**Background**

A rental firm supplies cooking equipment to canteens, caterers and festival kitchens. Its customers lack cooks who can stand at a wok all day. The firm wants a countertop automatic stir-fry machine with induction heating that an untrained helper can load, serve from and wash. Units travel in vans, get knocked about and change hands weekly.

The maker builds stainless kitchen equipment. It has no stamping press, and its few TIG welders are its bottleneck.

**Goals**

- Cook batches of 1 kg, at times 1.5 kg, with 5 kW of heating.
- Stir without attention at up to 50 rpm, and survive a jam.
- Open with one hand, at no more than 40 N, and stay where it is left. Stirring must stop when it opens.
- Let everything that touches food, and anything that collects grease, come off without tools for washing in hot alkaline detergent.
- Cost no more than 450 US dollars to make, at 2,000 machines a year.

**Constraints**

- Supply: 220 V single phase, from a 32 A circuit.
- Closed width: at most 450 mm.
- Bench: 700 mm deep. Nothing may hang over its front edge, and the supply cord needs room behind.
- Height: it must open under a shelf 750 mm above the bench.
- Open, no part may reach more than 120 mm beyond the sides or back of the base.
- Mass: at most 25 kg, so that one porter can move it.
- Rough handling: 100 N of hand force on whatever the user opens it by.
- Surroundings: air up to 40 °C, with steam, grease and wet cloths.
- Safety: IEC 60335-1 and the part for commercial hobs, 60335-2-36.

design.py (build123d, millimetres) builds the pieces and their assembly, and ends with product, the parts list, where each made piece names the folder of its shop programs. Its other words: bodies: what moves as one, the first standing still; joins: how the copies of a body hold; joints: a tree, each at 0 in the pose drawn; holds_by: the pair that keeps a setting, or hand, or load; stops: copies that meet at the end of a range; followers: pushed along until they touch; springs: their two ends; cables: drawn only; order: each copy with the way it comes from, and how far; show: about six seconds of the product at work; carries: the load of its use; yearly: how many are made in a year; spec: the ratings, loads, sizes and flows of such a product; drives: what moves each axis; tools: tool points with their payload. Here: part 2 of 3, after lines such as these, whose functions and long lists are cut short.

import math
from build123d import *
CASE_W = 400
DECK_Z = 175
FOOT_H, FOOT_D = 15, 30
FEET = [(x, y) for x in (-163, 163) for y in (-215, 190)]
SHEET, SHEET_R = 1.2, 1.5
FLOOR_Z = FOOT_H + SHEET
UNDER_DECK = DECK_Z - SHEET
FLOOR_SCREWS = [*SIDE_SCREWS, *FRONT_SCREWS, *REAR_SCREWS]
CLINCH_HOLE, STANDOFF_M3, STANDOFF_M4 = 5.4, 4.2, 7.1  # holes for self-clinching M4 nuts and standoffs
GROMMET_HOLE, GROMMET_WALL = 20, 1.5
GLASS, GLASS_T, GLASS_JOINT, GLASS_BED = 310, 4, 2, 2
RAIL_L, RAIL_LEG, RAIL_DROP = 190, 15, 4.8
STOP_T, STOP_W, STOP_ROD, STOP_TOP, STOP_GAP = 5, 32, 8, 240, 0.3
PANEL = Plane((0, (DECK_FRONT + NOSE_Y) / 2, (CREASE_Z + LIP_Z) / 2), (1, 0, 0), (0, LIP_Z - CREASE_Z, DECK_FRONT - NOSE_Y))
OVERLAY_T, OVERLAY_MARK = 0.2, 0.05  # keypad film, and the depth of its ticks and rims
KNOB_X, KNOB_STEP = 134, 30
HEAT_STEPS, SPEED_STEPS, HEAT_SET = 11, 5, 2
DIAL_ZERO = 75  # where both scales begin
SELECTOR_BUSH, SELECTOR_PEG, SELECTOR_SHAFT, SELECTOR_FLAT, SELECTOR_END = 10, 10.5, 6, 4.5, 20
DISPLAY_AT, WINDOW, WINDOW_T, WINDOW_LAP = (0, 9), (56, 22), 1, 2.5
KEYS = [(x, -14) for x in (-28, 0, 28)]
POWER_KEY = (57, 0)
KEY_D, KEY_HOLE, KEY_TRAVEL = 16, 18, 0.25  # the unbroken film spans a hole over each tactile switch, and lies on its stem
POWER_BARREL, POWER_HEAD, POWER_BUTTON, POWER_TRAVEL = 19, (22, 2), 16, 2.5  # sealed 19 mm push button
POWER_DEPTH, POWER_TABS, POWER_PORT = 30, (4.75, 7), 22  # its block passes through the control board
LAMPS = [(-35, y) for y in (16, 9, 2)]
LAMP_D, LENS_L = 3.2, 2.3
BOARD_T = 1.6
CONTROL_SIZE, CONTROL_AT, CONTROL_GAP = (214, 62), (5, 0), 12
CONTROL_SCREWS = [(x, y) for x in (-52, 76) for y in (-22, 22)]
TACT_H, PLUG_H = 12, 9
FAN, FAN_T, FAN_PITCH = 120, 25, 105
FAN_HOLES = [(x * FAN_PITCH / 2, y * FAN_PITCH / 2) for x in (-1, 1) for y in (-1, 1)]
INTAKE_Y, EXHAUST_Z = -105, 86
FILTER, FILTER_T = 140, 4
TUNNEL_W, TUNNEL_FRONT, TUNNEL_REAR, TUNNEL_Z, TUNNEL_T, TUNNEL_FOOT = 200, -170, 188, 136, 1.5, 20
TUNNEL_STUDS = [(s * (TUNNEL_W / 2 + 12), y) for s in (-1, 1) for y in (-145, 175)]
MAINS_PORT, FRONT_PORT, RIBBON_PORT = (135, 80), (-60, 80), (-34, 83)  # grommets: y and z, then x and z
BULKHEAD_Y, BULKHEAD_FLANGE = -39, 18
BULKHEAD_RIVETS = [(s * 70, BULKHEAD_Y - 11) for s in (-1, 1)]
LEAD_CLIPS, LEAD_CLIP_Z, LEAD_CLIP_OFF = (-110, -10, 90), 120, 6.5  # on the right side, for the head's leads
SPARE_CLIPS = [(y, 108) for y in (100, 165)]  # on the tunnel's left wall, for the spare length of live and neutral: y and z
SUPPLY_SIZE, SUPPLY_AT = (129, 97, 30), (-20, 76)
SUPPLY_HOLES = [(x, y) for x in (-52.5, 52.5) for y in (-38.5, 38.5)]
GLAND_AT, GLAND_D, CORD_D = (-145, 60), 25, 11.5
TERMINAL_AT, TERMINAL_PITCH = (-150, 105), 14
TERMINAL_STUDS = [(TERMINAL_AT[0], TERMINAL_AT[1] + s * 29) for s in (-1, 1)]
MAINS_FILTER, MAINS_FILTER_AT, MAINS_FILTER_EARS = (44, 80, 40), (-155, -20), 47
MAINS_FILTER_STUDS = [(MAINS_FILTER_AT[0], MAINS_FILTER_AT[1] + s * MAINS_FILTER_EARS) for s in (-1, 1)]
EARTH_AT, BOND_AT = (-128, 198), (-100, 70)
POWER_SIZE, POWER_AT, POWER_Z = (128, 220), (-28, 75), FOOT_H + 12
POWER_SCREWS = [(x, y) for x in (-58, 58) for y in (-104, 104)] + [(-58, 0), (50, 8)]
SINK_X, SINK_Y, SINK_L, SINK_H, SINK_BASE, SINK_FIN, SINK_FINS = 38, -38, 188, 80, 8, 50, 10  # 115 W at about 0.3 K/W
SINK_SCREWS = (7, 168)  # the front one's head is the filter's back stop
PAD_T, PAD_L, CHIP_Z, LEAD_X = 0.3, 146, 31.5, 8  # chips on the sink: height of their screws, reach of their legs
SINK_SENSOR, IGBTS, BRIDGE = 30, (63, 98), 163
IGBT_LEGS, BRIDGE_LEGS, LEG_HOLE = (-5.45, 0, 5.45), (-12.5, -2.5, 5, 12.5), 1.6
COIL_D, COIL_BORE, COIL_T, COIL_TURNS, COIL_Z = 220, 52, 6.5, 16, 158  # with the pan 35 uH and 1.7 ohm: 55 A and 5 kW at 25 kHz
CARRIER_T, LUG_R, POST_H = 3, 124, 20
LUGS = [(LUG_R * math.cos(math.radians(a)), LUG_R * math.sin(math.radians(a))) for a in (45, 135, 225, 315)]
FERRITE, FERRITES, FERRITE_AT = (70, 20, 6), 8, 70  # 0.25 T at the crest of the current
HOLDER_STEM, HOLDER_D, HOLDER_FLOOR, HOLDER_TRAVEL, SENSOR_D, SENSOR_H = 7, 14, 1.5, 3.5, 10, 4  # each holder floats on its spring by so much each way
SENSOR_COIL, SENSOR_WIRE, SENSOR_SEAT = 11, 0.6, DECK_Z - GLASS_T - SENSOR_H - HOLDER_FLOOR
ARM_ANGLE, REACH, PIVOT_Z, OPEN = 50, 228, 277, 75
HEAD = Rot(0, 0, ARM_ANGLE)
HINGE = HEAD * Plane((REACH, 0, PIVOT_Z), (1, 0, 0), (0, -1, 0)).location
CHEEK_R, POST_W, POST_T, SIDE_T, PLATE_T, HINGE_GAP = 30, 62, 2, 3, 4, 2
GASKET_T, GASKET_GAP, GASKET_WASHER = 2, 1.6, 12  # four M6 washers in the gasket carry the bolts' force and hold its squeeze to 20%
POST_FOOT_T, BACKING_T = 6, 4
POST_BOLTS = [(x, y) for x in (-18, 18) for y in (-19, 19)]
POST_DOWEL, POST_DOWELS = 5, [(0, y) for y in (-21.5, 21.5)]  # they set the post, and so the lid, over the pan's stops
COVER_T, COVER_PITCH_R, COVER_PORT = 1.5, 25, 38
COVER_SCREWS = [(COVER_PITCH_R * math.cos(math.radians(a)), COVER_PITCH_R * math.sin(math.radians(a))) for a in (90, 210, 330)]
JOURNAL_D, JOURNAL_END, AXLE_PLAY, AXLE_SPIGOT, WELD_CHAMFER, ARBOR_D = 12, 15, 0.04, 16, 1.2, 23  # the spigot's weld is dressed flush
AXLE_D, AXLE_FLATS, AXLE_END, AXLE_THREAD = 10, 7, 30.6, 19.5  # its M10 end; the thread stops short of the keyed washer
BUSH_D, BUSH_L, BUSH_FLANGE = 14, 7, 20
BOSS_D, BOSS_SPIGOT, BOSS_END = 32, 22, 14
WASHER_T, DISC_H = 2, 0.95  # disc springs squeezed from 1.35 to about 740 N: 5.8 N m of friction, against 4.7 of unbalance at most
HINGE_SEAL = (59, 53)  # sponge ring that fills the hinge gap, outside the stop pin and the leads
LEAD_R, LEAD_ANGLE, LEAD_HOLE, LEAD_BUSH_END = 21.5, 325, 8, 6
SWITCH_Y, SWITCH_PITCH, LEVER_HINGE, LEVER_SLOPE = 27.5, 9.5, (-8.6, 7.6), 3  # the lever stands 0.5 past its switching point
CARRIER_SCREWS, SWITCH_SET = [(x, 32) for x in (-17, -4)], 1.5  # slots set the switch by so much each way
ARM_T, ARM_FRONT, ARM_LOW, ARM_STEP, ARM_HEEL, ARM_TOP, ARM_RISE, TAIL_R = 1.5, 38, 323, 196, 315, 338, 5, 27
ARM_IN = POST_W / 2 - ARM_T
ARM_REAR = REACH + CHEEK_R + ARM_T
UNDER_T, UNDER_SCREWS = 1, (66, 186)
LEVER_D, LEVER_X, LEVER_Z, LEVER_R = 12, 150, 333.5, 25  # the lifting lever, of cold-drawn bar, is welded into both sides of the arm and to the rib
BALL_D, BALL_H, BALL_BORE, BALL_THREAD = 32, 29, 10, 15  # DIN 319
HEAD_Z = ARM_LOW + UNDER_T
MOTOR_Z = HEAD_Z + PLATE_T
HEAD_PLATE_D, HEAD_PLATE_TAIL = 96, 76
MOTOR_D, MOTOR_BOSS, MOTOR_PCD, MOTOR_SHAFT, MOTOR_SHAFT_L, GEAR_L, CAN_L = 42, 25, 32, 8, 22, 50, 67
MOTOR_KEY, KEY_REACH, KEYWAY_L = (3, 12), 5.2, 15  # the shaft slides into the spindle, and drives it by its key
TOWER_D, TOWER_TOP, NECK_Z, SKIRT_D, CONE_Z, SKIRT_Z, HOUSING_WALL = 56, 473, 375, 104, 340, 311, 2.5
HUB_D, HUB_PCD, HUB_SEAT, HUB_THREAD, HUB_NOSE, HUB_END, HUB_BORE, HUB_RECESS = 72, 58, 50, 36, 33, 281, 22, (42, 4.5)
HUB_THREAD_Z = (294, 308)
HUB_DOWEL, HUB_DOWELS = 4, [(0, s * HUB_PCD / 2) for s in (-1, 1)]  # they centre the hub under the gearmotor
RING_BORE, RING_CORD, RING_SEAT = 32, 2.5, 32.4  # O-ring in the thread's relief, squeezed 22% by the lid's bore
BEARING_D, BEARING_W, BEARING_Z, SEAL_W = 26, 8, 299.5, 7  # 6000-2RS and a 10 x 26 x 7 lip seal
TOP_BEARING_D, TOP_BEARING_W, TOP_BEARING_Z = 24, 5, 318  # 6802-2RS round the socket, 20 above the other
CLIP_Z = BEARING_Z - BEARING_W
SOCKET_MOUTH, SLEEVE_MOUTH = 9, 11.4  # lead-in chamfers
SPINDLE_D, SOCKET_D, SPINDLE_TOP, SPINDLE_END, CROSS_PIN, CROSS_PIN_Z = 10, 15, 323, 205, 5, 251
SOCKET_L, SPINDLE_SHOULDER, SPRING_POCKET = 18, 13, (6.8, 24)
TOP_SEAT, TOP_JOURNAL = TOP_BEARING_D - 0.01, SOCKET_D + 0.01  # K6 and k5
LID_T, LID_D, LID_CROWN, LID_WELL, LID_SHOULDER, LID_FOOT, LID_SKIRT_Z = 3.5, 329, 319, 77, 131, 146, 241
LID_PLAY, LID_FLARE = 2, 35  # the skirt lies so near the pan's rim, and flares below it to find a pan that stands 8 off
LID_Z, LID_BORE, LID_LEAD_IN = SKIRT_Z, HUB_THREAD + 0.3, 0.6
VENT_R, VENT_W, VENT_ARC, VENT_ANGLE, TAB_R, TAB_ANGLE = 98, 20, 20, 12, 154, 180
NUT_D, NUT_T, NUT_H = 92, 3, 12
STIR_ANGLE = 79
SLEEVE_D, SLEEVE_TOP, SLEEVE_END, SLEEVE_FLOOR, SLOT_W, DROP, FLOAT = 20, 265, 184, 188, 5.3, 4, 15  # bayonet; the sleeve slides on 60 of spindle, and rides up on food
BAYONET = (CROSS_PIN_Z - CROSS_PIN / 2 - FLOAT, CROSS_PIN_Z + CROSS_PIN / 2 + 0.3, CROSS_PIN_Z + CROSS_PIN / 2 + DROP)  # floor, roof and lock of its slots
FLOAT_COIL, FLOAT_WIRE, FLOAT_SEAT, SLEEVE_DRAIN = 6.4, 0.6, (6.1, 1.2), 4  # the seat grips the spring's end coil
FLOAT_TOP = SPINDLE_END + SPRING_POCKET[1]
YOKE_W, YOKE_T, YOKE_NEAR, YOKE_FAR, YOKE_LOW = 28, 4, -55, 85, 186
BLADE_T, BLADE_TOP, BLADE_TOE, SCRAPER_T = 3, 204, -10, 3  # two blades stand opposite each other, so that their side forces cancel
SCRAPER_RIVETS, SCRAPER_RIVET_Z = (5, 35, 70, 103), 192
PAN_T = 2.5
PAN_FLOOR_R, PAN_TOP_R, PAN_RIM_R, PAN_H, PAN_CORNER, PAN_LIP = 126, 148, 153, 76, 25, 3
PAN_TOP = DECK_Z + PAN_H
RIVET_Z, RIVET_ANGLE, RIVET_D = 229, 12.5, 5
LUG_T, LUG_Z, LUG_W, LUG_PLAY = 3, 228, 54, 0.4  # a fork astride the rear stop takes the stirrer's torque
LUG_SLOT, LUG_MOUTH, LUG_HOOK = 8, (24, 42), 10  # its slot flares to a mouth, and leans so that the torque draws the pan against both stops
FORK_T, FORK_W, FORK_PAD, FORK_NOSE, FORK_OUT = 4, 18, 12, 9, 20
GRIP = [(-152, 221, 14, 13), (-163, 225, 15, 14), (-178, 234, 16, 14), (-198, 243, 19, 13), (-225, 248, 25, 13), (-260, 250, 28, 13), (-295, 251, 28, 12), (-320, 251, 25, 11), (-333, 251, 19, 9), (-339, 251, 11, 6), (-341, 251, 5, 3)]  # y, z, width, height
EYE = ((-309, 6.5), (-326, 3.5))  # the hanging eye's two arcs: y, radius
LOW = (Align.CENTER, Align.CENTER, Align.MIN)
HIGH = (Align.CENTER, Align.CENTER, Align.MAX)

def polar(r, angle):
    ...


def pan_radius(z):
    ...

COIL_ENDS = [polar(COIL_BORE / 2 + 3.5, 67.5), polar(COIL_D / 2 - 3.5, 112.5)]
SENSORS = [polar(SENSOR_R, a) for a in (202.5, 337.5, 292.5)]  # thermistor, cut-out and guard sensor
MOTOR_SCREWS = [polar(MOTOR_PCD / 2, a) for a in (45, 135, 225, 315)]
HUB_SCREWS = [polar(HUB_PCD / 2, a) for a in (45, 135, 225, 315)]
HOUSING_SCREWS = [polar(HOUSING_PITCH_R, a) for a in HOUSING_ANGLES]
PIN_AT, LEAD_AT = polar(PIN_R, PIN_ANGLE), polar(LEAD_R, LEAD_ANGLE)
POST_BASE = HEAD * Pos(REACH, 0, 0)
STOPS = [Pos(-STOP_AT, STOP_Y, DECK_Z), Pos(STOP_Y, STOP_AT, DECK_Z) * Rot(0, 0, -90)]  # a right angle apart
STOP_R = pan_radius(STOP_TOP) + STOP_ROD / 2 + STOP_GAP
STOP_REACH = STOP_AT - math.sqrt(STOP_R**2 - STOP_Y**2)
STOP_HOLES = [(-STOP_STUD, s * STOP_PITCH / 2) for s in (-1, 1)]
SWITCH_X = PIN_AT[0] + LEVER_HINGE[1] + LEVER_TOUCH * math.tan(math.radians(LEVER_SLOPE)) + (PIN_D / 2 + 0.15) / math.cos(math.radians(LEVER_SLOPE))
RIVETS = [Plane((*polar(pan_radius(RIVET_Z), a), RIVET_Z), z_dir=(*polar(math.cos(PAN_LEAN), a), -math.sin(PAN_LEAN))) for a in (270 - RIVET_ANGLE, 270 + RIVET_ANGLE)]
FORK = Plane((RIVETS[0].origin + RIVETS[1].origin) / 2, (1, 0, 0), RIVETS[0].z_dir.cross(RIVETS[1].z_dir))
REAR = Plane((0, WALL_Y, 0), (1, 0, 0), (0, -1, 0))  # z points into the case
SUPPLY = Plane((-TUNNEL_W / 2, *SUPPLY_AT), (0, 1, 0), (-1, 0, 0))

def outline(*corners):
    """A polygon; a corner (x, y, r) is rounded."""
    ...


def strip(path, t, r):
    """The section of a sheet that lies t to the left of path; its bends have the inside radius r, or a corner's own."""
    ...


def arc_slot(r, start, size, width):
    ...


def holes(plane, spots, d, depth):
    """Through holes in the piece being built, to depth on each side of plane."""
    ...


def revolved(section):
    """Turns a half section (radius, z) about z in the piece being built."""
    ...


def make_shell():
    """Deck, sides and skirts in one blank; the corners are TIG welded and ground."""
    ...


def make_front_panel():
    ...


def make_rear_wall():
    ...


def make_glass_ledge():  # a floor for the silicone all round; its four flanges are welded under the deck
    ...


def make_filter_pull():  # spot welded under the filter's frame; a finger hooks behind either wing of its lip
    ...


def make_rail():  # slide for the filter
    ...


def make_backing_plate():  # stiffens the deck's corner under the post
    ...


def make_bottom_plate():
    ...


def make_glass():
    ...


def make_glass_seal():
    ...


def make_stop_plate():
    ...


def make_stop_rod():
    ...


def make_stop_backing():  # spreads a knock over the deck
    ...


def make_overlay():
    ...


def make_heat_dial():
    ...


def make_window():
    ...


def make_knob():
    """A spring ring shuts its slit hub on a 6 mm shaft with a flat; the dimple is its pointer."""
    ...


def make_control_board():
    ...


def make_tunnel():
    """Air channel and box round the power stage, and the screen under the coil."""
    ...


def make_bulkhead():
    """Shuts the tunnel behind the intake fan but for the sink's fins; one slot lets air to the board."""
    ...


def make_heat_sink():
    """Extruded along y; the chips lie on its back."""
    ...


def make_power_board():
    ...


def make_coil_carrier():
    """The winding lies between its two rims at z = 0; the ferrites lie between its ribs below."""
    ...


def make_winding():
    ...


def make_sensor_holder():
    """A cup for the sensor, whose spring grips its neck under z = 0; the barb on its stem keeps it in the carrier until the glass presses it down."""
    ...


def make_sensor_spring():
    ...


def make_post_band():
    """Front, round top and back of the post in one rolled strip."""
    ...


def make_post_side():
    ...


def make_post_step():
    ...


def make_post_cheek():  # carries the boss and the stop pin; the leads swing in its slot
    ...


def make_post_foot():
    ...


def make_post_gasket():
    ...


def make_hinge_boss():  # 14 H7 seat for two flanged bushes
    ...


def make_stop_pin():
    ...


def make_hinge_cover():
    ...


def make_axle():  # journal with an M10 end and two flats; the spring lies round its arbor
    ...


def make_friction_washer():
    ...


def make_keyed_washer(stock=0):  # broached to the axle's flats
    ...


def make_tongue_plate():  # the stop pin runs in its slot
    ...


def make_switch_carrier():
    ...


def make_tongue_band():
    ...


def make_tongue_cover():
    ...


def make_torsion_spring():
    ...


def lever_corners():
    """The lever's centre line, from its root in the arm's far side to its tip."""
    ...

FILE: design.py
def make_lever():
    """Round bar, its end turned down to M10 for the ball; it keeps the hand clear of lid and steam."""
    corners = lever_corners()
    along = (corners[-1] - corners[-2]).normalized()
    with BuildPart() as lever:
        with BuildLine() as path:
            FilletPolyline(*corners[:-1], corners[-1] - along * (BALL_THREAD + 1), radius=LEVER_R)
        with BuildSketch(Plane(corners[0], z_dir=corners[1] - corners[0])):
            Circle(LEVER_D / 2)
        sweep(path=path.line)
        with Locations(Plane(corners[-1], z_dir=along)):
            Cylinder(BALL_BORE / 2, BALL_THREAD + 2, align=HIGH)
    return lever.part


def make_arm_floor():  # closes the arm over the post and ties the tongue to its far side
    near = REACH - CHEEK_R
    with BuildPart() as floor:
        with BuildSketch():
            add(outline((UNDER_SCREWS[1] - 8, -ARM_IN), (ARM_REAR - ARM_T - 0.5, -ARM_IN), (ARM_REAR - ARM_T - 0.5, HINGE_GAP / 2), (near, HINGE_GAP / 2), (near, ARM_IN), (UNDER_SCREWS[1] - 8, ARM_IN)))
        extrude(amount=PLATE_T, dir=(0, 0, 1))
        holes(Plane.XY, [(UNDER_SCREWS[1], 0)], 4, PLATE_T)
    return floor.part


def make_head_plate():  # its bore takes the gearmotor's 25 mm boss
    with BuildPart() as plate:
        with BuildSketch():
            Circle(HEAD_PLATE_D / 2)
            Rectangle(HEAD_PLATE_TAIL, 2 * ARM_IN, align=(Align.MIN, Align.CENTER))
        extrude(amount=PLATE_T)
        holes(Plane.XY, [(0, 0)], MOTOR_BOSS + 0.03, PLATE_T)
        holes(Plane.XY, HUB_DOWELS, HUB_DOWEL + 0.03, PLATE_T)
        holes(Plane.XY, MOTOR_SCREWS, 4.5, PLATE_T)
        holes(Plane.XY, HUB_SCREWS, 5.5, PLATE_T)
        holes(Plane.XY, HOUSING_SCREWS, 4, PLATE_T)
        holes(Plane.XY, [(UNDER_SCREWS[0], 0)], 4, PLATE_T)
    return plate.part


def make_arm_cover():
    front, rear = SKIRT_D / 2 + 1, REACH - CHEEK_R - 1
    with BuildPart() as cover:
        with BuildSketch():
            with Locations(((front + rear) / 2, 0)):
                RectangleRounded(rear - front, 2 * ARM_IN - 0.6, 1.5)
        extrude(amount=UNDER_T)
        holes(Plane.XY, [(x, 0) for x in UNDER_SCREWS], 4.5, UNDER_T)
    return cover.part


def tower_section():
    r, skirt, w, low = TOWER_D / 2, SKIRT_D / 2, HOUSING_WALL, ARM_LOW + 0.2
    return outline((0, TOWER_TOP - 0.6), (r - 6, TOWER_TOP - 0.6), (r - 5.5, TOWER_TOP), (r - 0.2, TOWER_TOP, 3), (r + 0.9, NECK_Z, 2), (skirt - 0.2, CONE_Z, 2), (skirt, low), (skirt - w, low),
                   (skirt - w - 0.2, CONE_Z - 0.8), (r + 0.9 - w, NECK_Z - 0.8), (r - 0.2 - w, TOWER_TOP - w - 0.4, 1), (0, TOWER_TOP - w - 0.4))


def arm_notch():
    """The arm's way into the tower, with draft; seen along the arm."""
    return outline((-POST_W / 2 - 0.7, ARM_LOW), (POST_W / 2 + 0.7, ARM_LOW), (POST_W / 2 + 0.2, CONE_Z - 0.3), (-POST_W / 2 - 0.2, CONE_Z - 0.3))


def make_tower():
    with BuildPart() as bosses:
        with Locations(*[(x, y, MOTOR_Z) for x, y in HOUSING_SCREWS]):
            Cone(3.5, 3.9, NECK_Z - MOTOR_Z, align=LOW)
        revolve(Plane.XZ * outline((0, MOTOR_Z), (SKIRT_D / 2 - 1, MOTOR_Z), (SKIRT_D / 2 - 1, CONE_Z - 0.5), (TOWER_D / 2, NECK_Z - 0.5), (0, NECK_Z - 0.5)), Axis.Z, mode=Mode.INTERSECT)
    with BuildPart() as tower:
        revolved(tower_section())
        add(bosses.part)
        with Locations(*[(x, y, MOTOR_Z) for x, y in HOUSING_SCREWS]):
            Cone(1.5, 1.3, 21.5, align=LOW, mode=Mode.SUBTRACT)
        extrude(Plane.YZ.offset(ARM_FRONT - 2) * arm_notch(), SKIRT_D, dir=(1, 0, 0), mode=Mode.SUBTRACT)
    return tower.part


def make_skirt():
    r, w = SKIRT_D / 2, HOUSING_WALL
    with BuildPart() as skirt:
        revolved(outline((HUB_SEAT / 2 + 0.2, SKIRT_Z), (r - 0.3, SKIRT_Z, 1), (r, ARM_LOW), (r - w + 0.2, ARM_LOW), (r - w - 0.1, SKIRT_Z + w - 0.2, 0.8), (HUB_SEAT / 2 + 0.2, SKIRT_Z + w - 0.2)))
        with Locations(*[(x, y, SKIRT_Z) for x, y in HOUSING_SCREWS]):
            Cone(5.6, 5.3, HEAD_Z - SKIRT_Z, align=LOW)
            Cone(3.9, 3.7, HEAD_Z - SKIRT_Z - w, align=LOW, mode=Mode.SUBTRACT)
        holes(Plane.XY.offset(HEAD_Z), HOUSING_SCREWS, 3.8, w)
    return skirt.part


def make_hub():  # bearing housing, with the M36 x 1.5 thread for the lid nut
    bore, thread, nose, floor = BEARING_D / 2, HUB_THREAD / 2, HUB_NOSE / 2, SKIRT_Z + HOUSING_WALL
    low, high = HUB_THREAD_Z
    with BuildPart() as hub:
        revolved(outline((bore + 0.6, HUB_END), (nose - 0.5, HUB_END), (nose, HUB_END + 0.5), (nose, low), (thread, low + 1.5), (thread, high), (RING_SEAT / 2, high), (RING_SEAT / 2, SKIRT_Z), (HUB_SEAT / 2, SKIRT_Z), (HUB_SEAT / 2, floor),
                         (HUB_D / 2, floor), (HUB_D / 2, HEAD_Z), (HUB_RECESS[0] / 2, HEAD_Z), (HUB_RECESS[0] / 2, HEAD_Z - HUB_RECESS[1]), (HUB_BORE / 2, HEAD_Z - HUB_RECESS[1]), (HUB_BORE / 2, TOP_BEARING_Z),
                         (TOP_SEAT / 2, TOP_BEARING_Z), (TOP_SEAT / 2, BEARING_Z), (bore, BEARING_Z), (bore, CLIP_Z), (bore + 0.6, CLIP_Z), (bore + 0.6, CLIP_Z - 1.3), (bore, CLIP_Z - 1.3), (bore, HUB_END + 1)))
        holes(Plane.XY.offset(HEAD_Z), HUB_SCREWS, 5, HEAD_Z - floor)
        holes(Plane.XY.offset(HEAD_Z), HUB_DOWELS, HUB_DOWEL - 0.02, HEAD_Z - floor)
    return hub.part


def make_spindle():  # its socket takes the gearmotor's keyed 8 mm shaft, its foot the float spring
    r, socket, shoulder, pocket = SPINDLE_D / 2, TOP_JOURNAL / 2, SPINDLE_SHOULDER / 2, SPRING_POCKET[0] / 2
    with BuildPart() as spindle:
        revolved(outline((0, FLOAT_TOP), (pocket, FLOAT_TOP), (pocket, SPINDLE_END + 0.7), (pocket + 0.4, SPINDLE_END), (r - 0.6, SPINDLE_END), (r, SPINDLE_END + 1.5), (r, CLIP_Z - 1.1), (r - 0.2, CLIP_Z - 1.1), (r - 0.2, CLIP_Z),
                         (r, CLIP_Z), (r, BEARING_Z), (shoulder, BEARING_Z), (socket, BEARING_Z + 2), (socket, SPINDLE_TOP), (0, SPINDLE_TOP)))
        holes(Plane.XY.offset(SPINDLE_TOP), [(0, 0)], MOTOR_SHAFT + 0.1, SOCKET_L)
        with Locations((0, 0, SPINDLE_TOP)):
            Cone(0, SOCKET_MOUTH / 2, SOCKET_MOUTH / 2, align=HIGH, mode=Mode.SUBTRACT)
            Box(KEY_REACH + 0.2, MOTOR_KEY[0] + 0.03, KEYWAY_L, align=(Align.MIN, Align.CENTER, Align.MAX), mode=Mode.SUBTRACT)
        holes(Plane.XZ, [(0, CROSS_PIN_Z)], CROSS_PIN, SPINDLE_D)
    return spindle.part


def make_lid():
    rim, skirt = LID_D / 2, PAN_RIM_R + LID_PLAY + LID_T
    knee = LID_SKIRT_Z + (rim - skirt - 0.1) / math.tan(math.radians(LID_FLARE))
    with BuildPart() as lid:
        revolved(strip([(rim, LID_SKIRT_Z), (skirt + 0.1, knee, 1), (skirt, PAN_TOP + LID_T, 1.2), (LID_FOOT, PAN_TOP + LID_T, 2), (LID_SHOULDER, LID_CROWN, 20), (LID_WELL + 5, LID_CROWN, 1), (LID_WELL, LID_Z, 1), (LID_BORE / 2, LID_Z)], LID_T, 1))
        with Locations((0, 0, LID_Z)):
            Cone(LID_BORE / 2, LID_BORE / 2 + LID_LEAD_IN, LID_LEAD_IN, align=HIGH, mode=Mode.SUBTRACT)  # lead-in for the O-ring
        for angle in (VENT_ANGLE, VENT_ANGLE + 180):  # steam openings
            extrude(Pos(0, 0, LID_CROWN) * arc_slot(VENT_R, angle - VENT_ARC / 2, VENT_ARC, VENT_W), LID_T + 1, both=True, mode=Mode.SUBTRACT)
        with BuildSketch(Plane.XY.offset(PAN_TOP + 1)):
            with PolarLocations(TAB_R, 1, TAB_ANGLE):
                Rectangle(3, 22)
        extrude(amount=15, taper=1.5)  # finger tab
    return lid.part


def make_lid_nut(bore=HUB_THREAD):
    r, hub = NUT_D / 2, HUB_THREAD / 2 + 3
    with BuildPart() as nut:
        revolved(outline((bore / 2 + 0.15 * (bore < HUB_THREAD), 0), (r, 0), (r - 0.2, -7), (r - 2.6, -7), (r - 2.8, -NUT_T, 0.8), (hub + 0.2, -NUT_T, 0.8), (hub, -NUT_H), (bore / 2, -NUT_H)))
        with BuildSketch(Plane.XY.offset(-NUT_T + 0.5)):
            with PolarLocations((r + hub) / 2 - 1.5, 6):
                Rectangle(r - hub - 1, 2.2)  # finger ribs
        extrude(amount=-4, taper=2)
    return nut.part


# Stirrer


def make_sleeve():
    """Bayonet: the cross pin enters along x and turns a quarter; off the pan, the spring drops the sleeve until the pin locks in the slots along y."""
    low, window, top = BAYONET
    bore, seat, mouth = SPINDLE_D / 2 + 0.1, FLOAT_SEAT[0] / 2, SLEEVE_FLOOR + FLOAT_SEAT[1]
    with BuildPart() as sleeve:
        revolved(outline((SLEEVE_DRAIN / 2, SLEEVE_END), (SLEEVE_D / 2, SLEEVE_END), (SLEEVE_D / 2, SLEEVE_TOP), (SLEEVE_MOUTH / 2, SLEEVE_TOP), (bore, SLEEVE_TOP + bore - SLEEVE_MOUTH / 2),
                         (bore, mouth), (seat, mouth), (seat, SLEEVE_FLOOR), (SLEEVE_DRAIN / 2, SLEEVE_FLOOR)))
        for plane, end in ((Plane.XZ, top), (Plane.YZ, SLEEVE_TOP + SLOT_W)):
            with BuildSketch(plane):
                with Locations((0, (low + end) / 2)):
                    SlotOverall(end - low, SLOT_W, rotation=90)
            extrude(amount=SLEEVE_D, both=True, mode=Mode.SUBTRACT)
        with PolarLocations(0, 2, 90):
            with Locations((0, 0, low)):
                Box(SLEEVE_D, SLEEVE_D, window - low, align=Align.MIN, mode=Mode.SUBTRACT)
    return sleeve.part


def make_float_spring():
    return make_ring(FLOAT_COIL, FLOAT_COIL - 2 * FLOAT_WIRE, FLOAT_TOP - SLEEVE_FLOOR)


def make_yoke():
    """Each leg carries a blade; the food tumbles over them."""
    with BuildPart() as yoke:
        with BuildSketch(Plane.XZ):
            add(strip([(YOKE_FAR, YOKE_LOW), (YOKE_FAR, SLEEVE_TOP), (YOKE_NEAR, SLEEVE_TOP), (YOKE_NEAR, YOKE_LOW)], YOKE_T, YOKE_T))
        extrude(amount=YOKE_W / 2, both=True)
        holes(Plane.XY.offset(SLEEVE_TOP), [(0, 0)], SLEEVE_D + 0.2, YOKE_T)
    return yoke.part


def blade_outline(gap, inset):
    """Follows the pan's floor at gap, and its wall at inset."""
    floor = DECK_Z + PAN_T + gap
    return outline((BLADE_TOE, floor, 3), (BLADE_TOE, BLADE_TOP, 3), (pan_radius(BLADE_TOP) - inset, BLADE_TOP, 3), (pan_radius(floor) - inset, floor, PAN_CORNER - inset + 1))


def make_blade():
    with BuildPart() as blade:
        extrude(blade_outline(6, 13), BLADE_T, dir=(0, 0, 1))
        holes(Plane.XY, [(x, SCRAPER_RIVET_Z) for x in SCRAPER_RIVETS], 4.1, BLADE_T)
    return blade.part


def make_scraper():
    with BuildPart() as scraper:
        extrude(blade_outline(0, 8), SCRAPER_T, dir=(0, 0, 1))
        holes(Plane.XY, [(x, SCRAPER_RIVET_Z) for x in SCRAPER_RIVETS], 4.1, SCRAPER_T)
    return scraper.part


# Pan


def pan_section(rim=PAN_RIM_R):
    return strip([(0, DECK_Z), (PAN_FLOOR_R, DECK_Z, PAN_CORNER - PAN_T), (pan_radius(PAN_TOP - PAN_T), PAN_TOP - PAN_T, PAN_LIP), (rim, PAN_TOP - PAN_T)], PAN_T, PAN_LIP)


def make_pan():
    with BuildPart() as pan:
        revolved(pan_section())
        for rivet in RIVETS:
            holes(rivet, [(0, 0)], RIVET_D + 0.1, 3)
    return pan.part


def make_pan_lug():  # x runs out from the pan's axis
    slot, (length, mouth), side = STOP_ROD / 2 + LUG_PLAY, LUG_MOUTH, LUG_W / 2
    with BuildPart() as lug:
        with BuildSketch():
            with Locations(Pos(STOP_R, 0) * Rot(0, 0, -LUG_HOOK)):
                prong = [(-length, -side), (length, -side, 3), (length, -mouth / 2, 3), (LUG_SLOT, -slot, 4), (0, -slot)]
                add(outline(*prong, *[(x, -y, *r) for x, y, *r in reversed(prong)]))
                Circle(slot, mode=Mode.SUBTRACT)
            Circle(pan_radius(LUG_Z), mode=Mode.SUBTRACT)
        extrude(amount=LUG_T, dir=(0, 0, -1))
    return lug.part


def make_fork():
    """Its two pads lie on the pan's wall; the grip is welded to its nose."""
    rivet = FORK.to_local_coords(RIVETS[1].origin)
    along = (FORK.to_local_coords(RIVETS[1].origin + RIVETS[1].z_dir) - rivet).rotate(Axis.Z, 90)
    end, knee = rivet + along * FORK_W, rivet - along * FORK_PAD
    with BuildPart() as fork:
        with BuildSketch():
            add(strip([(end.X, end.Y), (knee.X, knee.Y), (FORK_NOSE, -FORK_OUT), (-FORK_NOSE, -FORK_OUT), (-knee.X, knee.Y), (-end.X, end.Y)], FORK_T, FORK_T))
        extrude(amount=FORK_W / 2, both=True)
        for s in (-1, 1):
            pad = Plane((s * rivet.X, rivet.Y, 0), (s * along.X, along.Y, 0), (s * along.Y, -along.X, 0))
            with BuildSketch(pad):
                Rectangle(2 * FORK_W, 2 * FORK_W, align=(Align.MIN, Align.CENTER))
                Circle(FORK_W / 2, mode=Mode.SUBTRACT)
            extrude(amount=FORK_T + 1, both=True, mode=Mode.SUBTRACT)
            holes(pad, [(0, 0)], RIVET_D + 0.1, FORK_T + 1)
    return fork.part


def eye_outline():
    (y0, r0), (y1, r1) = EYE
    lean = math.degrees(math.asin((r0 - r1) / (y0 - y1)))
    big, small = polar(r0, -lean), polar(r1, -lean)
    with BuildSketch(mode=Mode.PRIVATE) as shape:
        with BuildLine():
            ThreePointArc((big[0], y0 + big[1]), (0, y0 + r0), (-big[0], y0 + big[1]))
            Line((-big[0], y0 + big[1]), (-small[0], y1 + small[1]))
            ThreePointArc((-small[0], y1 + small[1]), (0, y1 - r1), (small[0], y1 + small[1]))
            Line((small[0], y1 + small[1]), (big[0], y0 + big[1]))
        make_face()
    return shape.sketch


def grip_body(rows=GRIP):
    with BuildPart() as grip:
        for y, z, width, height in rows:
            with BuildSketch(Plane.XZ.offset(-y)):
                with Locations((0, z)):
                    Ellipse(width / 2, height / 2)
        loft()
    return grip.part


GRIP_ROOT = Plane(FORK.from_local_coords((0, -FORK_OUT - FORK_T, 0)), (1, 0, 0), -FORK.y_dir)


def make_handle():
    with BuildPart() as handle:
        add(grip_body())
        split(bisect_by=GRIP_ROOT)
        extrude(Pos(0, 0, GRIP[-1][1]) * eye_outline(), 10, both=True, mode=Mode.SUBTRACT)
    return handle.part


# Bought parts


def make_screw(d, length, head, height, kind="socket"):
    """Socket cap, button or pan head."""
    with BuildPart() as screw:
        crown = {"socket": 0.3, "button": 0.8 * height, "pan": 0.55 * height}[kind]
        revolved(outline((0, -length), (d * 0.38, -length), (d / 2, d * 0.12 - length), (d / 2, 0), (head / 2, 0), (head / 2, height, crown), (0, height)))
        with BuildSketch(Plane.XY.offset(height)):
            if kind == "pan":
                Rectangle(d, d / 5)
                Rectangle(d / 5, d)
            else:
                RegularPolygon(d * (0.4 if kind == "socket" else 0.3), 6, major_radius=False)
        extrude(amount=-0.6 * height, mode=Mode.SUBTRACT)
    return screw.part


def make_dowel(d, length):
    with BuildPart() as dowel:
        Cylinder(d / 2, length, align=LOW)
        chamfer(dowel.edges().filter_by(GeomType.CIRCLE), d / 10)
    return dowel.part


def make_ball_knob():
    with BuildPart() as ball:
        with Locations((0, 0, BALL_H - BALL_D / 2)):
            Sphere(BALL_D / 2)
        split(bisect_by=Plane.XY)
        holes(Plane.XY, [(0, 0)], BALL_BORE, BALL_THREAD)
    return ball.part


def make_power_switch():
    r, (head, high), (pitch, tab) = POWER_BARREL / 2, POWER_HEAD, POWER_TABS
    room, floor = POWER_BUTTON / 2 + 0.1, high - 2.5 - POWER_TRAVEL
    with BuildPart() as body:
        revolved(outline((0, -POWER_DEPTH), (r - 1, -POWER_DEPTH), (r - 1, -16), (r, -16), (r, 0), (head / 2, 0), (head / 2, high - 0.8), (head / 2 - 0.8, high), (room, high), (room, floor), (0, floor)))
        with Locations((0, 0, -POWER_DEPTH)), GridLocations(pitch, 0, 3, 1):
            Box(0.5, 2.8, tab, align=HIGH)
    return body.part


def make_mains_filter():
    width, length, _ = MAINS_FILTER
    with BuildPart() as can:
        Box(*MAINS_FILTER, align=LOW)
        with BuildSketch():
            SlotCenterToCenter(2 * MAINS_FILTER_EARS, 14, rotation=90)
        extrude(amount=TUNNEL_T)
        with Locations((0, 0, 24)), GridLocations(width / 2, length + 8, 2, 2):
            Box(9, 8, 9)  # shrouded screw terminals
        holes(Plane(Pos(-MAINS_FILTER_AT[0], -MAINS_FILTER_AT[1])), MAINS_FILTER_STUDS, 4.5, TUNNEL_T)
    return can.part


def make_mica():
    with BuildPart() as mica:
        add(make_ring(COIL_D + 6, COIL_BORE - 6, 0.5))
        holes(Plane.XY, SENSORS, HOLDER_D + 3, 1)
    return mica.part


def make_nut(d, flats, height):
    with BuildPart() as nut:
        with BuildSketch():
            RegularPolygon(flats / 2, 6, major_radius=False)
            Circle(d / 2, mode=Mode.SUBTRACT)
        extrude(amount=height)
    return nut.part


def make_lock_nut(d, flats, body, height):
    """With a nylon insert in its collar."""
    with BuildPart() as nut:
        add(make_nut(d, flats, body))
        revolved(outline((d / 2, body), (0.47 * flats, body), (0.4 * flats, height), (d / 2, height)))
    return nut.part


def make_o_ring():
    with BuildPart() as ring:
        Torus((RING_BORE + RING_CORD) / 2, RING_CORD / 2)
    return ring.part


def make_lead_clip():
    with BuildPart() as clip:
        Box(19, 19, 1.5, align=LOW)
        with BuildSketch(Plane.XZ):
            with Locations((0, LEAD_CLIP_OFF)):
                Circle(LEAD_CLIP_OFF - 1)
                Circle(LEAD_CLIP_OFF - 2.2, mode=Mode.SUBTRACT)
        extrude(amount=4, both=True)
    return clip.part


def make_sink_sensor():
    with BuildPart() as sensor:
        Cylinder(3.3, 0.6, align=LOW)
        Box(3, 7, 0.6, align=(Align.CENTER, Align.MIN, Align.MIN))
        with Locations(Location((0, 6, 2), (-90, 0, 0))):
            Cylinder(1.8, 10, align=LOW)
        Hole(1.6)
    return sensor.part


def make_ring(outside, bore, height):
    with BuildPart() as ring:
        Cylinder(outside / 2, height, align=LOW)
        Hole(bore / 2)
    return ring.part


def make_pin(d, length):
    with BuildPart() as pin:
        Cylinder(d / 2, length, align=LOW)
        chamfer(pin.edges().group_by(Axis.Z)[-1], 0.4)
    return pin.part


def make_turned(*corners):
    with BuildPart() as part:
        revolved(outline(*corners))
    return part.part


def make_block(*size):
    with BuildPart() as block:
        Box(*size, align=LOW)
    return block.part


def make_rivet(d, grip):
    r, h = 0.87 * d, 0.6 * d
    return make_turned((0, h), (r, h, h - 0.1), (r, 0), (d / 2, 0), (d / 2, -grip), (r, -grip), (r, -grip - h, h - 0.1), (0, -grip - h))


def make_circlip(outside, bore, t, lug_r):
    with BuildPart() as clip:
        with BuildSketch():
            Circle(outside / 2)
            with Locations((-2.8, -lug_r), (2.8, -lug_r)):
                Circle(1.5)
            Circle(bore / 2, mode=Mode.SUBTRACT)
            Rectangle(2.4, outside, align=(Align.CENTER, Align.MAX), mode=Mode.SUBTRACT)
        extrude(amount=t)
    return clip.part


def make_gearmotor():
    with BuildPart() as motor:
        r, back = MOTOR_D / 2, -GEAR_L - CAN_L
        revolved(outline((0, back - 2), (6.5, back - 2), (6.5, back), (r - 0.1, back, 1.2), (r - 0.1, -GEAR_L), (r, -GEAR_L), (r, 0), (MOTOR_BOSS / 2, 0), (MOTOR_BOSS / 2, 2.5), (MOTOR_SHAFT / 2 + 0.1, 2.5), (MOTOR_SHAFT / 2 + 0.1, -8), (0, -8)))
        holes(Plane.XY, MOTOR_SCREWS, 4, 8)
        with Locations((13.8, -4, back), (13.8, 4, back)):
            Box(0.5, 3.8, 6, align=HIGH)  # terminals
    return motor.part


def make_gearmotor_shaft():
    with BuildPart() as shaft:
        with Locations((0, 0, -8)):
            Cylinder(MOTOR_SHAFT / 2, MOTOR_SHAFT_L + 8, align=LOW)
        chamfer(shaft.edges().group_by(Axis.Z)[-1], 0.4)
        with Locations((0, 0, MOTOR_SHAFT_L - 3)):
            Box(KEY_REACH, *MOTOR_KEY, align=(Align.MIN, Align.CENTER, Align.MAX))
    return shaft.part


def make_fan_frame():
    """It blows toward z = 0."""
    with BuildPart() as frame:
        with BuildSketch(Plane.XY, Plane.XY.offset(FAN_T - 4)):
            RectangleRounded(FAN, FAN, 6)
        extrude(amount=4)
        Cylinder(FAN / 2 - 0.2, FAN_T, align=LOW)
        Hole(FAN / 2 - 2.2)
        Cylinder(21, 3.4, align=LOW)
        with PolarLocations(0, 2, 0, 180):
            Box(FAN - 3, 4.4, 3.4, align=LOW)
        Cylinder(1.5, 15, align=LOW)
        with Locations(*FAN_HOLES):
            Cylinder(4, FAN_T, align=LOW)  # closed corners
        holes(Plane.XY, FAN_HOLES, 4.3, FAN_T)
    return frame.part


def make_fan_rotor():
    with BuildPart() as rotor:
        with Locations((0, 0, 3.8)):
            Cylinder(21, FAN_T - 8, align=LOW)
        with PolarLocations(37, 7):
            with Locations(Location((0, 0, 12), (42, 0, 0))):
                Box(37, 22, 1.2)
        holes(Plane.XY, [(0, 0)], 3.1, 15.2)
    return rotor.part


def make_supply():
    length, width, height = SUPPLY_SIZE
    with BuildPart() as supply:
        Box(*SUPPLY_SIZE, align=LOW)
        with Locations((length / 2, 0, height)):
            Box(34, width, 13, align=HIGH, mode=Mode.SUBTRACT)
        with Locations((length / 2 - 8, 0, height - 13)):
            with GridLocations(0, 9.5, 1, 7):
                Cylinder(3.3, 2.5, align=LOW)  # screw terminals
        with Locations((-8.5, 0, height)):
            with GridLocations(16, 16, 6, 5):
                Cylinder(2.5, 2, mode=Mode.SUBTRACT)
        holes(Plane.XY, SUPPLY_HOLES, 3, 4)
    return supply.part


def make_terminal_block():
    with BuildPart() as block:
        Box(26, 70, 5, align=LOW)
        Box(26, 3 * TERMINAL_PITCH, 14, align=LOW)
        with GridLocations(0, TERMINAL_PITCH, 1, 4):
            Box(26, 1.5, 16, align=LOW)
        with GridLocations(14, TERMINAL_PITCH, 2, 3):
            Cylinder(4, 17, align=LOW)
        holes(Plane(Pos(-TERMINAL_AT[0], -TERMINAL_AT[1])), TERMINAL_STUDS, 4.5, 5)
    return block.part


def make_ring_terminal():
    with BuildPart() as terminal:
        Cylinder(4.8, 1, align=LOW)
        Box(12, 5, 1, align=(Align.MIN, Align.CENTER, Align.MIN))
        with Locations(Location((11, 0, 3.2), (0, 90, 0))):
            Cylinder(3.2, 12, align=LOW)
        Hole(2.65)
    return terminal.part

def make_gland():
    with BuildPart() as gland:
        revolved(outline((9, -10), (GLAND_D / 2, -10), (GLAND_D / 2, 0), (14.5, 0), (14.5, 31, 5), (CORD_D / 2, 31), (CORD_D / 2, 20), (9, 20)))
        with BuildSketch(Plane.XY, Plane.XY.offset(15)):
            RegularPolygon(15, 6, major_radius=False)
            Circle(10, mode=Mode.SUBTRACT)
        extrude(amount=7)
    return gland.part


def make_lead_bush():
    r, end, barb = LEAD_HOLE / 2 - 0.05, LEAD_BUSH_END + HINGE_GAP / 2 + PLATE_T, PLATE_T + 0.1
    return make_turned((3.3, -0.8), (r + 0.8, -0.8), (r + 0.8, 0), (r, 0), (r, barb), (r + 0.45, barb), (r, barb + 1.2), (r, end - 0.4), (r - 0.3, end), (3.3, end))


def make_filter():
    with BuildPart() as mesh:
        Box(FILTER, FILTER, FILTER_T, align=LOW)
        with GridLocations(8, 0, 15, 1):
            Box(6.5, FILTER - 22, 2 * FILTER_T, mode=Mode.SUBTRACT)
    return mesh.part


def make_chip(width, height, hole, legs):
    """A power package on the sink: z points away from the sink, the legs down to the board."""
    drop = FLOOR_Z + CHIP_Z - POWER_Z + 1.5
    with BuildPart() as chip:
        with Locations((0, hole - height / 2)):
            Box(width, height, 5, align=LOW)
        Hole(1.7)
        for x in legs:
            with BuildSketch(Plane((x, 0, 0), (0, 1, 0), (1, 0, 0))):
                add(strip([(hole - height + 1, 2.7), (hole - height - 2, 2.7), (hole - height - 2, LEAD_X + 0.3), (-drop, LEAD_X + 0.3)], 0.6, 0.4))
            extrude(amount=0.6, both=True)
    return chip.part


def make_sink_pad():
    with BuildPart() as pad:
        with Locations((PAD_L / 2 + 2, CHIP_Z - 4)):
            Box(PAD_L, 32, PAD_T, align=LOW)
        holes(Plane.XY, [(SINK_L - y, CHIP_Z) for y in (*IGBTS, BRIDGE)], 3.2, PAD_T)
    return pad.part


def make_selector():
    with BuildPart() as body:
        revolved(outline((0, -14.5), (13, -14.5), (13, -8.7), (12.2, -8.7), (12.2, 0), (SELECTOR_BUSH / 2, 0), (SELECTOR_BUSH / 2, 8), (SELECTOR_SHAFT / 2 + 0.05, 8), (SELECTOR_SHAFT / 2 + 0.05, -4), (0, -4)))
        with Locations((SELECTOR_PEG, 0)):
            Cylinder(1.4, 1.8, align=LOW)
        with Locations((0, 0, -14.5)):
            with PolarLocations(10.75, 12, 15):
                Box(0.5, 2, 6, align=HIGH)
    return body.part


def make_selector_shaft():
    with BuildPart() as shaft:
        with Locations((0, 0, -4)):
            Cylinder(SELECTOR_SHAFT / 2, SELECTOR_END + 4, align=LOW)
        with Locations((SELECTOR_FLAT, 0, SELECTOR_END)):
            Box(SELECTOR_SHAFT, SELECTOR_SHAFT, 10, align=HIGH, mode=Mode.SUBTRACT)
    return shaft.part


def make_tact_body():
    with BuildPart() as body:
        Box(6, 6, 3.5, align=LOW)
        holes(Plane.XY.offset(3.5), [(0, 0)], 3.6, 1.5)
    return body.part


def make_switch_case():
    with BuildPart() as case:
        with Locations((0, 2.2)):
            Box(19.8, 10.2, 6.4, align=LOW)
        holes(Plane.XY, [(-SWITCH_PITCH / 2, 0), (SWITCH_PITCH / 2, 0)], 2.35, 6.4)
        with Locations((*LEVER_HINGE, 3.2)):
            Cylinder(0.65, 3.8, mode=Mode.SUBTRACT)
        with Locations(*[(x, -6, 3.2) for x in (-8, 0.8, 8)]):
            Box(0.5, 6.4, 3.2)  # solder lugs
    return case.part


def make_switch_lever():
    with BuildPart() as lever:
        with Locations(Location((*LEVER_HINGE, 3.2), (0, 0, LEVER_SLOPE))):
            Cylinder(0.6, 3.6)
            Box(16, 0.3, 3.6, align=(Align.MIN, Align.CENTER, Align.CENTER))
    return lever.part


# Places

FLIP = Rot(180, 0, 0)
STIR = Rot(0, 0, STIR_ANGLE)
SLOPED = PANEL.location
KNOBS = [SLOPED * Pos(x, 0) for x in (-KNOB_X, KNOB_X)]
POINTERS = [KNOBS[0] * Rot(0, 0, DIAL_ZERO), KNOBS[1] * Rot(0, 0, DIAL_ZERO - HEAT_SET * KNOB_STEP)]
CONTROL = SLOPED * Pos(*CONTROL_AT, -CONTROL_GAP - BOARD_T)
KEY_PLACES = [SLOPED * Pos(*spot) for spot in KEYS]
POWER_PLACE = SLOPED * Pos(*POWER_KEY, OVERLAY_T)
FANS = [Pos(0, INTAKE_Y, FLOOR_Z + FAN_T) * FLIP, REAR.location * Pos(0, EXHAUST_Z, SHEET)]
FAN_STUDS = [Pos(x, y + INTAKE_Y, FOOT_H) for x, y in FAN_HOLES] + [REAR.location * Pos(x, y + EXHAUST_Z) for x, y in FAN_HOLES]
EARTHS = [Pos(*EARTH_AT, FOOT_H), REAR.location * Pos(*BOND_AT)]
ON_SINK = Plane((SINK_X, SINK_Y + SINK_L, FLOOR_Z), (0, -1, 0), (-1, 0, 0)).location
CHIPS = [ON_SINK * Pos(SINK_L - y, CHIP_Z, PAD_T) for y in (*IGBTS, BRIDGE)]
SINK_LUG = ON_SINK * Pos(SINK_L - SINK_SENSOR, CHIP_Z)
GROMMETS = [*[Pos(*end, TUNNEL_Z - TUNNEL_T / 2) for end in COIL_ENDS], Pos(TUNNEL_T / 2 - TUNNEL_W / 2, *MAINS_PORT) * Rot(0, -90, 0), Pos(FRONT_PORT[0], TUNNEL_FRONT + TUNNEL_T / 2, FRONT_PORT[1]) * Rot(90, 0, 0), POST_BASE * Pos(0, 0, DECK_Z - SHEET / 2),
            Pos(RIBBON_PORT[0], BULKHEAD_Y - TUNNEL_T / 2, RIBBON_PORT[1]) * Rot(90, 0, 0)]
ON_CARRIER = HINGE * Pos(0, 0, -HINGE_GAP / 2 - 2 * PLATE_T)
SWITCH = ON_CARRIER * Plane((SWITCH_X, SWITCH_Y, 0), (0, -1, 0), (0, 0, -1)).location
DISC_Z = BOSS_END + 2 * WASHER_T
ON_BLADES = [STIR * Rot(0, 0, a) * Plane.XZ.offset(YOKE_W / 2).location for a in (0, 180)]
LEVER_TIP = HEAD * Plane(lever_corners()[-1], z_dir=lever_corners()[-1] - lever_corners()[-2]).location

if __name__ == "__main__":
    rail, stop_plate, stop_rod, stop_backing, knob = make_rail(), make_stop_plate(), make_stop_rod(), make_stop_backing(), make_knob()
    blade, scraper, sensor_holder, sensor_spring, lead_clip = make_blade(), make_scraper(), make_sensor_holder(), make_sensor_spring(), make_lead_clip()
    friction_washer, fan_frame, fan_rotor, selector, selector_shaft = make_friction_washer(), make_fan_frame(), make_fan_rotor(), make_selector(), make_selector_shaft()
    clinch_nut = make_turned((2, -0.9), (CLINCH_HOLE / 2, -0.9), (CLINCH_HOLE / 2, 0), (3.95, 0), (3.95, 2), (2, 2))
    grommet = make_turned((7.5, -2.75), (13, -2.75), (13, -GROMMET_WALL / 2), (GROMMET_HOLE / 2, -GROMMET_WALL / 2), (GROMMET_HOLE / 2, GROMMET_WALL / 2), (13, GROMMET_WALL / 2), (13, 2.75), (7.5, 2.75))
    foot = make_turned((0, -FOOT_H), (12.6, -FOOT_H, 1.8), (FOOT_D / 2, 0), (4, 0), (4, 20), (0, 20))
    bush = make_turned((JOURNAL_D / 2 + 0.01, -1), (BUSH_FLANGE / 2, -1), (BUSH_FLANGE / 2, 0), (BUSH_D / 2 + 0.01, 0), (BUSH_D / 2 + 0.01, BUSH_L - 1), (JOURNAL_D / 2 + 0.01, BUSH_L - 1))
    lens = make_turned((0, OVERLAY_T - LENS_L), (LAMP_D / 2 - 0.1, OVERLAY_T - LENS_L), (LAMP_D / 2 - 0.1, OVERLAY_T), (2, OVERLAY_T), (1.6, OVERLAY_T + 0.6), (0, OVERLAY_T + 0.6))
    disc = make_turned((10, 0), (10, 0.8), (5.1, DISC_H), (5.1, DISC_H - 0.8))
    seal = make_turned((BEARING_D / 2, 0), (BEARING_D / 2, SEAL_W), (5.6, SEAL_W), (SPINDLE_D / 2, 2), (6, 0.5), (7.5, 0.5), (7.5, 5), (11.5, 5), (11.5, 0))
    button_m4, pan_m3, nut_m4, nut_m5 = make_screw(4, 6, 7.6, 2.2, "button"), make_screw(3, 6, 5.6, 2.4, "pan"), make_lock_nut(4, 7, 3.2, 5), make_lock_nut(5, 8, 4.7, 6.2)
    standoff, igbt, tact_body, ring_terminal = make_ring(STANDOFF_M3, 3, 12), make_chip(16, 21, 6, IGBT_LEGS), make_tact_body(), make_ring_terminal()
    assembly = Compound(children=[
        Pos() * make_shell(),  # Shell-1
        Pos() * make_front_panel(),  # Front panel-1
        Pos() * make_rear_wall(),  # Rear wall-1
        Pos() * make_glass_ledge(),  # Glass ledge-1
        *[Pos(0, INTAKE_Y, FOOT_H) * Rot(0, 0, a) * Pos(FILTER / 2 + 1, 0) * rail for a in (0, 180)],  # Rail
        Pos(0, 0, UNDER_DECK) * make_backing_plate(),  # Backing plate-1
        *[Pos(x, y, FLOOR_Z + SHEET) * clinch_nut for x, y in FLOOR_SCREWS],  # Clinch nut
        *[Pos(CASE_W / 2 - SHEET, y, LEAD_CLIP_Z) * Rot(0, -90, 0) * lead_clip for y in LEAD_CLIPS],  # Lead clip
        *[Pos(-TUNNEL_W / 2, y, z) * Rot(0, -90, 0) * lead_clip for y, z in SPARE_CLIPS],  # Lead clip
        Pos(0, 0, DECK_Z - GLASS_T) * make_glass(),  # Glass-1
        Pos(0, 0, DECK_Z - GLASS_T) * make_glass_seal(),  # Glass seal-1
        *[stop * stop_plate for stop in STOPS],  # Stop plate
        *[stop * Pos(STOP_REACH, 0, STOP_TOP - DECK_Z) * stop_rod for stop in STOPS],  # Stop rod
        *[stop * Pos(x, y, STOP_T) * FLIP * make_pin(4, 16) for stop in STOPS for x, y in STOP_HOLES],  # Stop stud
        *[stop * Pos(0, 0, -SHEET - BACKING_T) * stop_backing for stop in STOPS],  # Stop backing
        SLOPED * make_overlay(),  # Overlay-1
        SLOPED * Pos(*DISPLAY_AT) * make_window(),  # Display window-1
        KNOBS[1] * Pos(0, 0, OVERLAY_T) * make_heat_dial(),  # Heat dial-1
        *[SLOPED * Pos(x, y) * lens for x, y in LAMPS],  # Lamp lens
        *[place * Pos(0, 0, -SHEET) * selector for place in KNOBS],  # Selector
        *[place * Pos(0, 0, -SHEET) * selector_shaft for place in POINTERS],  # Selector shaft
        *[place * make_nut(SELECTOR_BUSH, 14, 2.5) for place in KNOBS],  # Selector nut
        *[place * knob for place in POINTERS],  # Knob
        *[place * Pos(0, 0, 11) * make_ring(9.7, 8.9, 5) for place in POINTERS],  # Knob ring
        POWER_PLACE * make_power_switch(),  # Power switch-1
        POWER_PLACE * Pos(0, 0, POWER_HEAD[1] - 2.5) * make_pin(POWER_BUTTON, 2.8),  # Power key-1
        POWER_PLACE * Pos(0, 0, -OVERLAY_T - SHEET) * FLIP * make_nut(POWER_BARREL, 22, 3),  # Power switch nut-1
        *[place * Pos(0, 0, -CONTROL_GAP) * tact_body for place in KEY_PLACES],  # Key switch
        *[place * Pos(0, 0, 2 + KEY_TRAVEL - CONTROL_GAP) * make_pin(3.5, TACT_H - 2 - KEY_TRAVEL) for place in KEY_PLACES],  # Key switch button
        CONTROL * make_control_board(),  # Control board-1
        *[SLOPED * Pos(x, y) * FLIP * standoff for x, y in CONTROL_SCREWS],  # Board standoff
        *[SLOPED * Pos(x, y, -CONTROL_GAP - BOARD_T) * FLIP * pan_m3 for x, y in CONTROL_SCREWS],  # Board screw
        Pos(0, 0, FOOT_H) * make_bottom_plate(),  # Bottom plate-1
        *[Pos(x, y, FOOT_H) * FLIP * button_m4 for x, y in FLOOR_SCREWS],  # Button screw M4
        *[Pos(SINK_X + SINK_BASE / 2, SINK_Y + y, FOOT_H) * FLIP * make_screw(4, 10, 7.6, 2.2, "button") for y in SINK_SCREWS],  # Sink screw
        *[Pos(x, y, FOOT_H) * foot for x, y in FEET],  # Foot
        *[Pos(x, y, FLOOR_Z) * make_lock_nut(8, 13, 6.8, 9.2) for x, y in FEET],  # Foot nut
        Pos(0, INTAKE_Y, FOOT_H - RAIL_DROP) * make_filter(),  # Grease filter-1
        Pos() * make_filter_pull(),  # Filter pull-1
        *[place * fan_frame for place in FANS],  # Fan
        *[place * fan_rotor for place in FANS],  # Fan rotor
        *[place * make_pin(4, 35) for place in FAN_STUDS],  # Fan stud
        *[place * Pos(0, 0, SHEET + FAN_T) * nut_m4 for place in FAN_STUDS],  # Nut M4
        *[Pos(x, y, FOOT_H) * make_pin(4, 12) for x, y in (*TUNNEL_STUDS, *TERMINAL_STUDS, *MAINS_FILTER_STUDS)],  # Stud M4
        *[Pos(x, y, FLOOR_Z + TUNNEL_T) * nut_m4 for x, y in TUNNEL_STUDS],  # Nut M4
        *[Pos(x, y, FLOOR_Z + 5) * nut_m4 for x, y in TERMINAL_STUDS],  # Nut M4
        *[stop * Pos(x, y, -SHEET - BACKING_T) * FLIP * nut_m4 for stop in STOPS for x, y in STOP_HOLES],  # Nut M4
        Pos(*TERMINAL_AT, FLOOR_Z) * make_terminal_block(),  # Terminal block-1
        Pos(*MAINS_FILTER_AT, FLOOR_Z) * make_mains_filter(),  # Mains filter-1
        *[Pos(x, y, FLOOR_Z + TUNNEL_T) * nut_m4 for x, y in MAINS_FILTER_STUDS],  # Nut M4
        *[place * make_pin(5, 12) for place in EARTHS],  # Earth stud
        *[place * Pos(0, 0, SHEET) * Rot(0, 0, -90) * ring_terminal for place in EARTHS],  # Earth lug
        *[place * Pos(0, 0, SHEET + 1) * nut_m5 for place in EARTHS],  # Nut M5
        REAR.location * Pos(*GLAND_AT) * FLIP * make_gland(),  # Cord gland-1
        REAR.location * Pos(*GLAND_AT, SHEET) * make_nut(GLAND_D, 32, 6),  # Gland nut-1
        Pos(*POWER_AT, POWER_Z) * make_power_board(),  # Power board-1
        *[Pos(*POWER_AT, FOOT_H) * Pos(x, y) * standoff for x, y in POWER_SCREWS],  # Board standoff
        *[Pos(*POWER_AT, POWER_Z + BOARD_T) * Pos(x, y) * pan_m3 for x, y in POWER_SCREWS],  # Board screw
        Pos(SINK_X, SINK_Y, FLOOR_Z) * make_heat_sink(),  # Heat sink-1
        ON_SINK * make_sink_pad(),  # Insulating pad-1
        *[place * igbt for place in CHIPS[:2]],  # IGBT
        CHIPS[2] * make_chip(30, 20, 9, BRIDGE_LEGS),  # Bridge rectifier-1
        *[place * Pos(0, 0, 5) * make_screw(3, 12, 5.6, 2.4, "pan") for place in CHIPS],  # Chip screw
        SINK_LUG * make_sink_sensor(),  # Sink sensor-1
        SINK_LUG * Pos(0, 0, 0.6) * pan_m3,  # Board screw
        Pos() * make_tunnel(),  # Air tunnel-1
        Pos() * make_bulkhead(),  # Bulkhead-1
        *[Pos(x, y, TUNNEL_Z) * make_rivet(4, 2 * TUNNEL_T) for x, y in BULKHEAD_RIVETS],  # Bulkhead rivet
        *[place * grommet for place in GROMMETS],  # Grommet
        SUPPLY.location * make_supply(),  # Power supply-1
        *[SUPPLY.location * Pos(x, y, -TUNNEL_T) * FLIP * make_ring(7, 3.2, 0.5) for x, y in SUPPLY_HOLES],  # Supply washer
        *[SUPPLY.location * Pos(x, y, -TUNNEL_T - 0.5) * FLIP * make_screw(3, 4, 5.6, 2.4, "pan") for x, y in SUPPLY_HOLES],  # Supply screw
        *[Pos(x, y, TUNNEL_Z - TUNNEL_T) * make_ring(STANDOFF_M4, 4, POST_H) for x, y in LUGS],  # Coil post
        Pos(0, 0, COIL_Z) * make_coil_carrier(),  # Coil carrier-1
        *[Pos(x, y, COIL_Z) * make_screw(4, 12, 8, 3.1, "pan") for x, y in LUGS],  # Coil screw
        Pos(0, 0, COIL_Z) * make_winding(),  # Coil winding-1
        *[Rot(0, 0, k * 360 / FERRITES) * Pos(FERRITE_AT, 0, COIL_Z - CARRIER_T - FERRITE[2]) * make_block(*FERRITE) for k in range(FERRITES)],  # Ferrite bar
        Pos(0, 0, COIL_Z + COIL_T) * make_mica(),  # Mica sheet-1
        *[Pos(x, y, COIL_Z) * sensor_spring for x, y in SENSORS],  # Sensor spring
        *[Pos(x, y, SENSOR_SEAT) * sensor_holder for x, y in SENSORS],  # Sensor holder
        Pos(*SENSORS[0], SENSOR_SEAT + HOLDER_FLOOR) * make_pin(SENSOR_D, SENSOR_H),  # Pan sensor-1
        Pos(*SENSORS[1], SENSOR_SEAT + HOLDER_FLOOR) * make_pin(SENSOR_D, SENSOR_H),  # Thermal cut-out-1
        Pos(*SENSORS[2], SENSOR_SEAT + HOLDER_FLOOR) * make_pin(SENSOR_D, SENSOR_H),  # Guard sensor-1
        POST_BASE * Pos(0, 0, DECK_Z + (GASKET_GAP - GASKET_T) / 2) * make_post_gasket(),  # Post gasket-1
        *[POST_BASE * Pos(x, y, DECK_Z) * make_ring(GASKET_WASHER, 6.4, GASKET_GAP) for x, y in POST_BOLTS],  # Post washer
        POST_BASE * Pos(0, 0, DECK_Z + GASKET_GAP) * make_post_foot(),  # Post foot-1
        *[POST_BASE * Pos(x, y, DECK_Z + GASKET_GAP + POST_FOOT_T) * FLIP * make_dowel(POST_DOWEL, 12) for x, y in POST_DOWELS],  # Post dowel
        *[POST_BASE * Pos(x, y, UNDER_DECK - BACKING_T) * FLIP * make_screw(6, 14, 10, 6) for x, y in POST_BOLTS],  # Post bolt
        HINGE * make_post_band(),  # Post band-1
        HINGE * make_post_step(),  # Post step-1
        HINGE * Pos(0, 0, POST_W / 2 - SIDE_T) * make_post_side(),  # Post side-1
        HINGE * Pos(0, 0, HINGE_GAP / 2) * make_post_cheek(),  # Post cheek-1
        HINGE * make_hinge_boss(),  # Hinge boss-1
        HINGE * Pos(*PIN_AT) * make_stop_pin(),  # Stop pin-1
        HINGE * Pos(0, 0, POST_W / 2) * make_hinge_cover(),  # Hinge cover-1
        *[HINGE * Pos(x, y, POST_W / 2 + COVER_T) * make_screw(3, 5, 5.7, 1.65, "button") for x, y in COVER_SCREWS],  # Cover screw
        *[HINGE * place * bush for place in (Pos(0, 0, HINGE_GAP / 2), Pos(0, 0, BOSS_END) * FLIP)],  # Hinge bush
        *[HINGE * Pos(0, 0, z) * friction_washer for z in (-HINGE_GAP / 2, BOSS_END)],  # Friction washer
        HINGE * Pos(0, 0, -HINGE_GAP / 2) * make_ring(*HINGE_SEAL, HINGE_GAP),  # Hinge seal-1
        HINGE * Pos(0, 0, BOSS_END + WASHER_T) * make_keyed_washer(),  # Keyed washer-1
        *[HINGE * place * disc for place in (Pos(0, 0, DISC_Z + DISC_H) * FLIP, Pos(0, 0, DISC_Z + DISC_H))],  # Disc spring
        HINGE * Pos(0, 0, DISC_Z + 2 * DISC_H) * make_lock_nut(AXLE_D, 17, 6.5, 10),  # Axle nut-1
        HINGE * make_axle(),  # Axle-1
        HINGE * Pos(0, 0, -HINGE_GAP / 2) * make_tongue_plate(),  # Tongue plate-1
        HINGE * make_tongue_band(),  # Tongue band-1
        HINGE * Pos(0, 0, -ARM_IN) * make_tongue_cover(),  # Tongue cover-1
        HINGE * Pos(0, 0, -POST_W / 2) * FLIP * make_screw(5, 10, 9.5, 2.75, "button"),  # Tongue screw-1
        HINGE * make_torsion_spring(),  # Torsion spring-1
        ON_CARRIER * make_switch_carrier(),  # Switch carrier-1
        *[ON_CARRIER * Pos(x, y) * FLIP * make_screw(3, 8, 5.7, 1.65, "button") for x, y in CARRIER_SCREWS],  # Carrier screw
        HINGE * Pos(*LEAD_AT, -HINGE_GAP / 2 - PLATE_T) * make_lead_bush(),  # Lead bush-1
        SWITCH * make_switch_case(),  # Lid switch-1
        SWITCH * make_switch_lever(),  # Lid switch lever-1
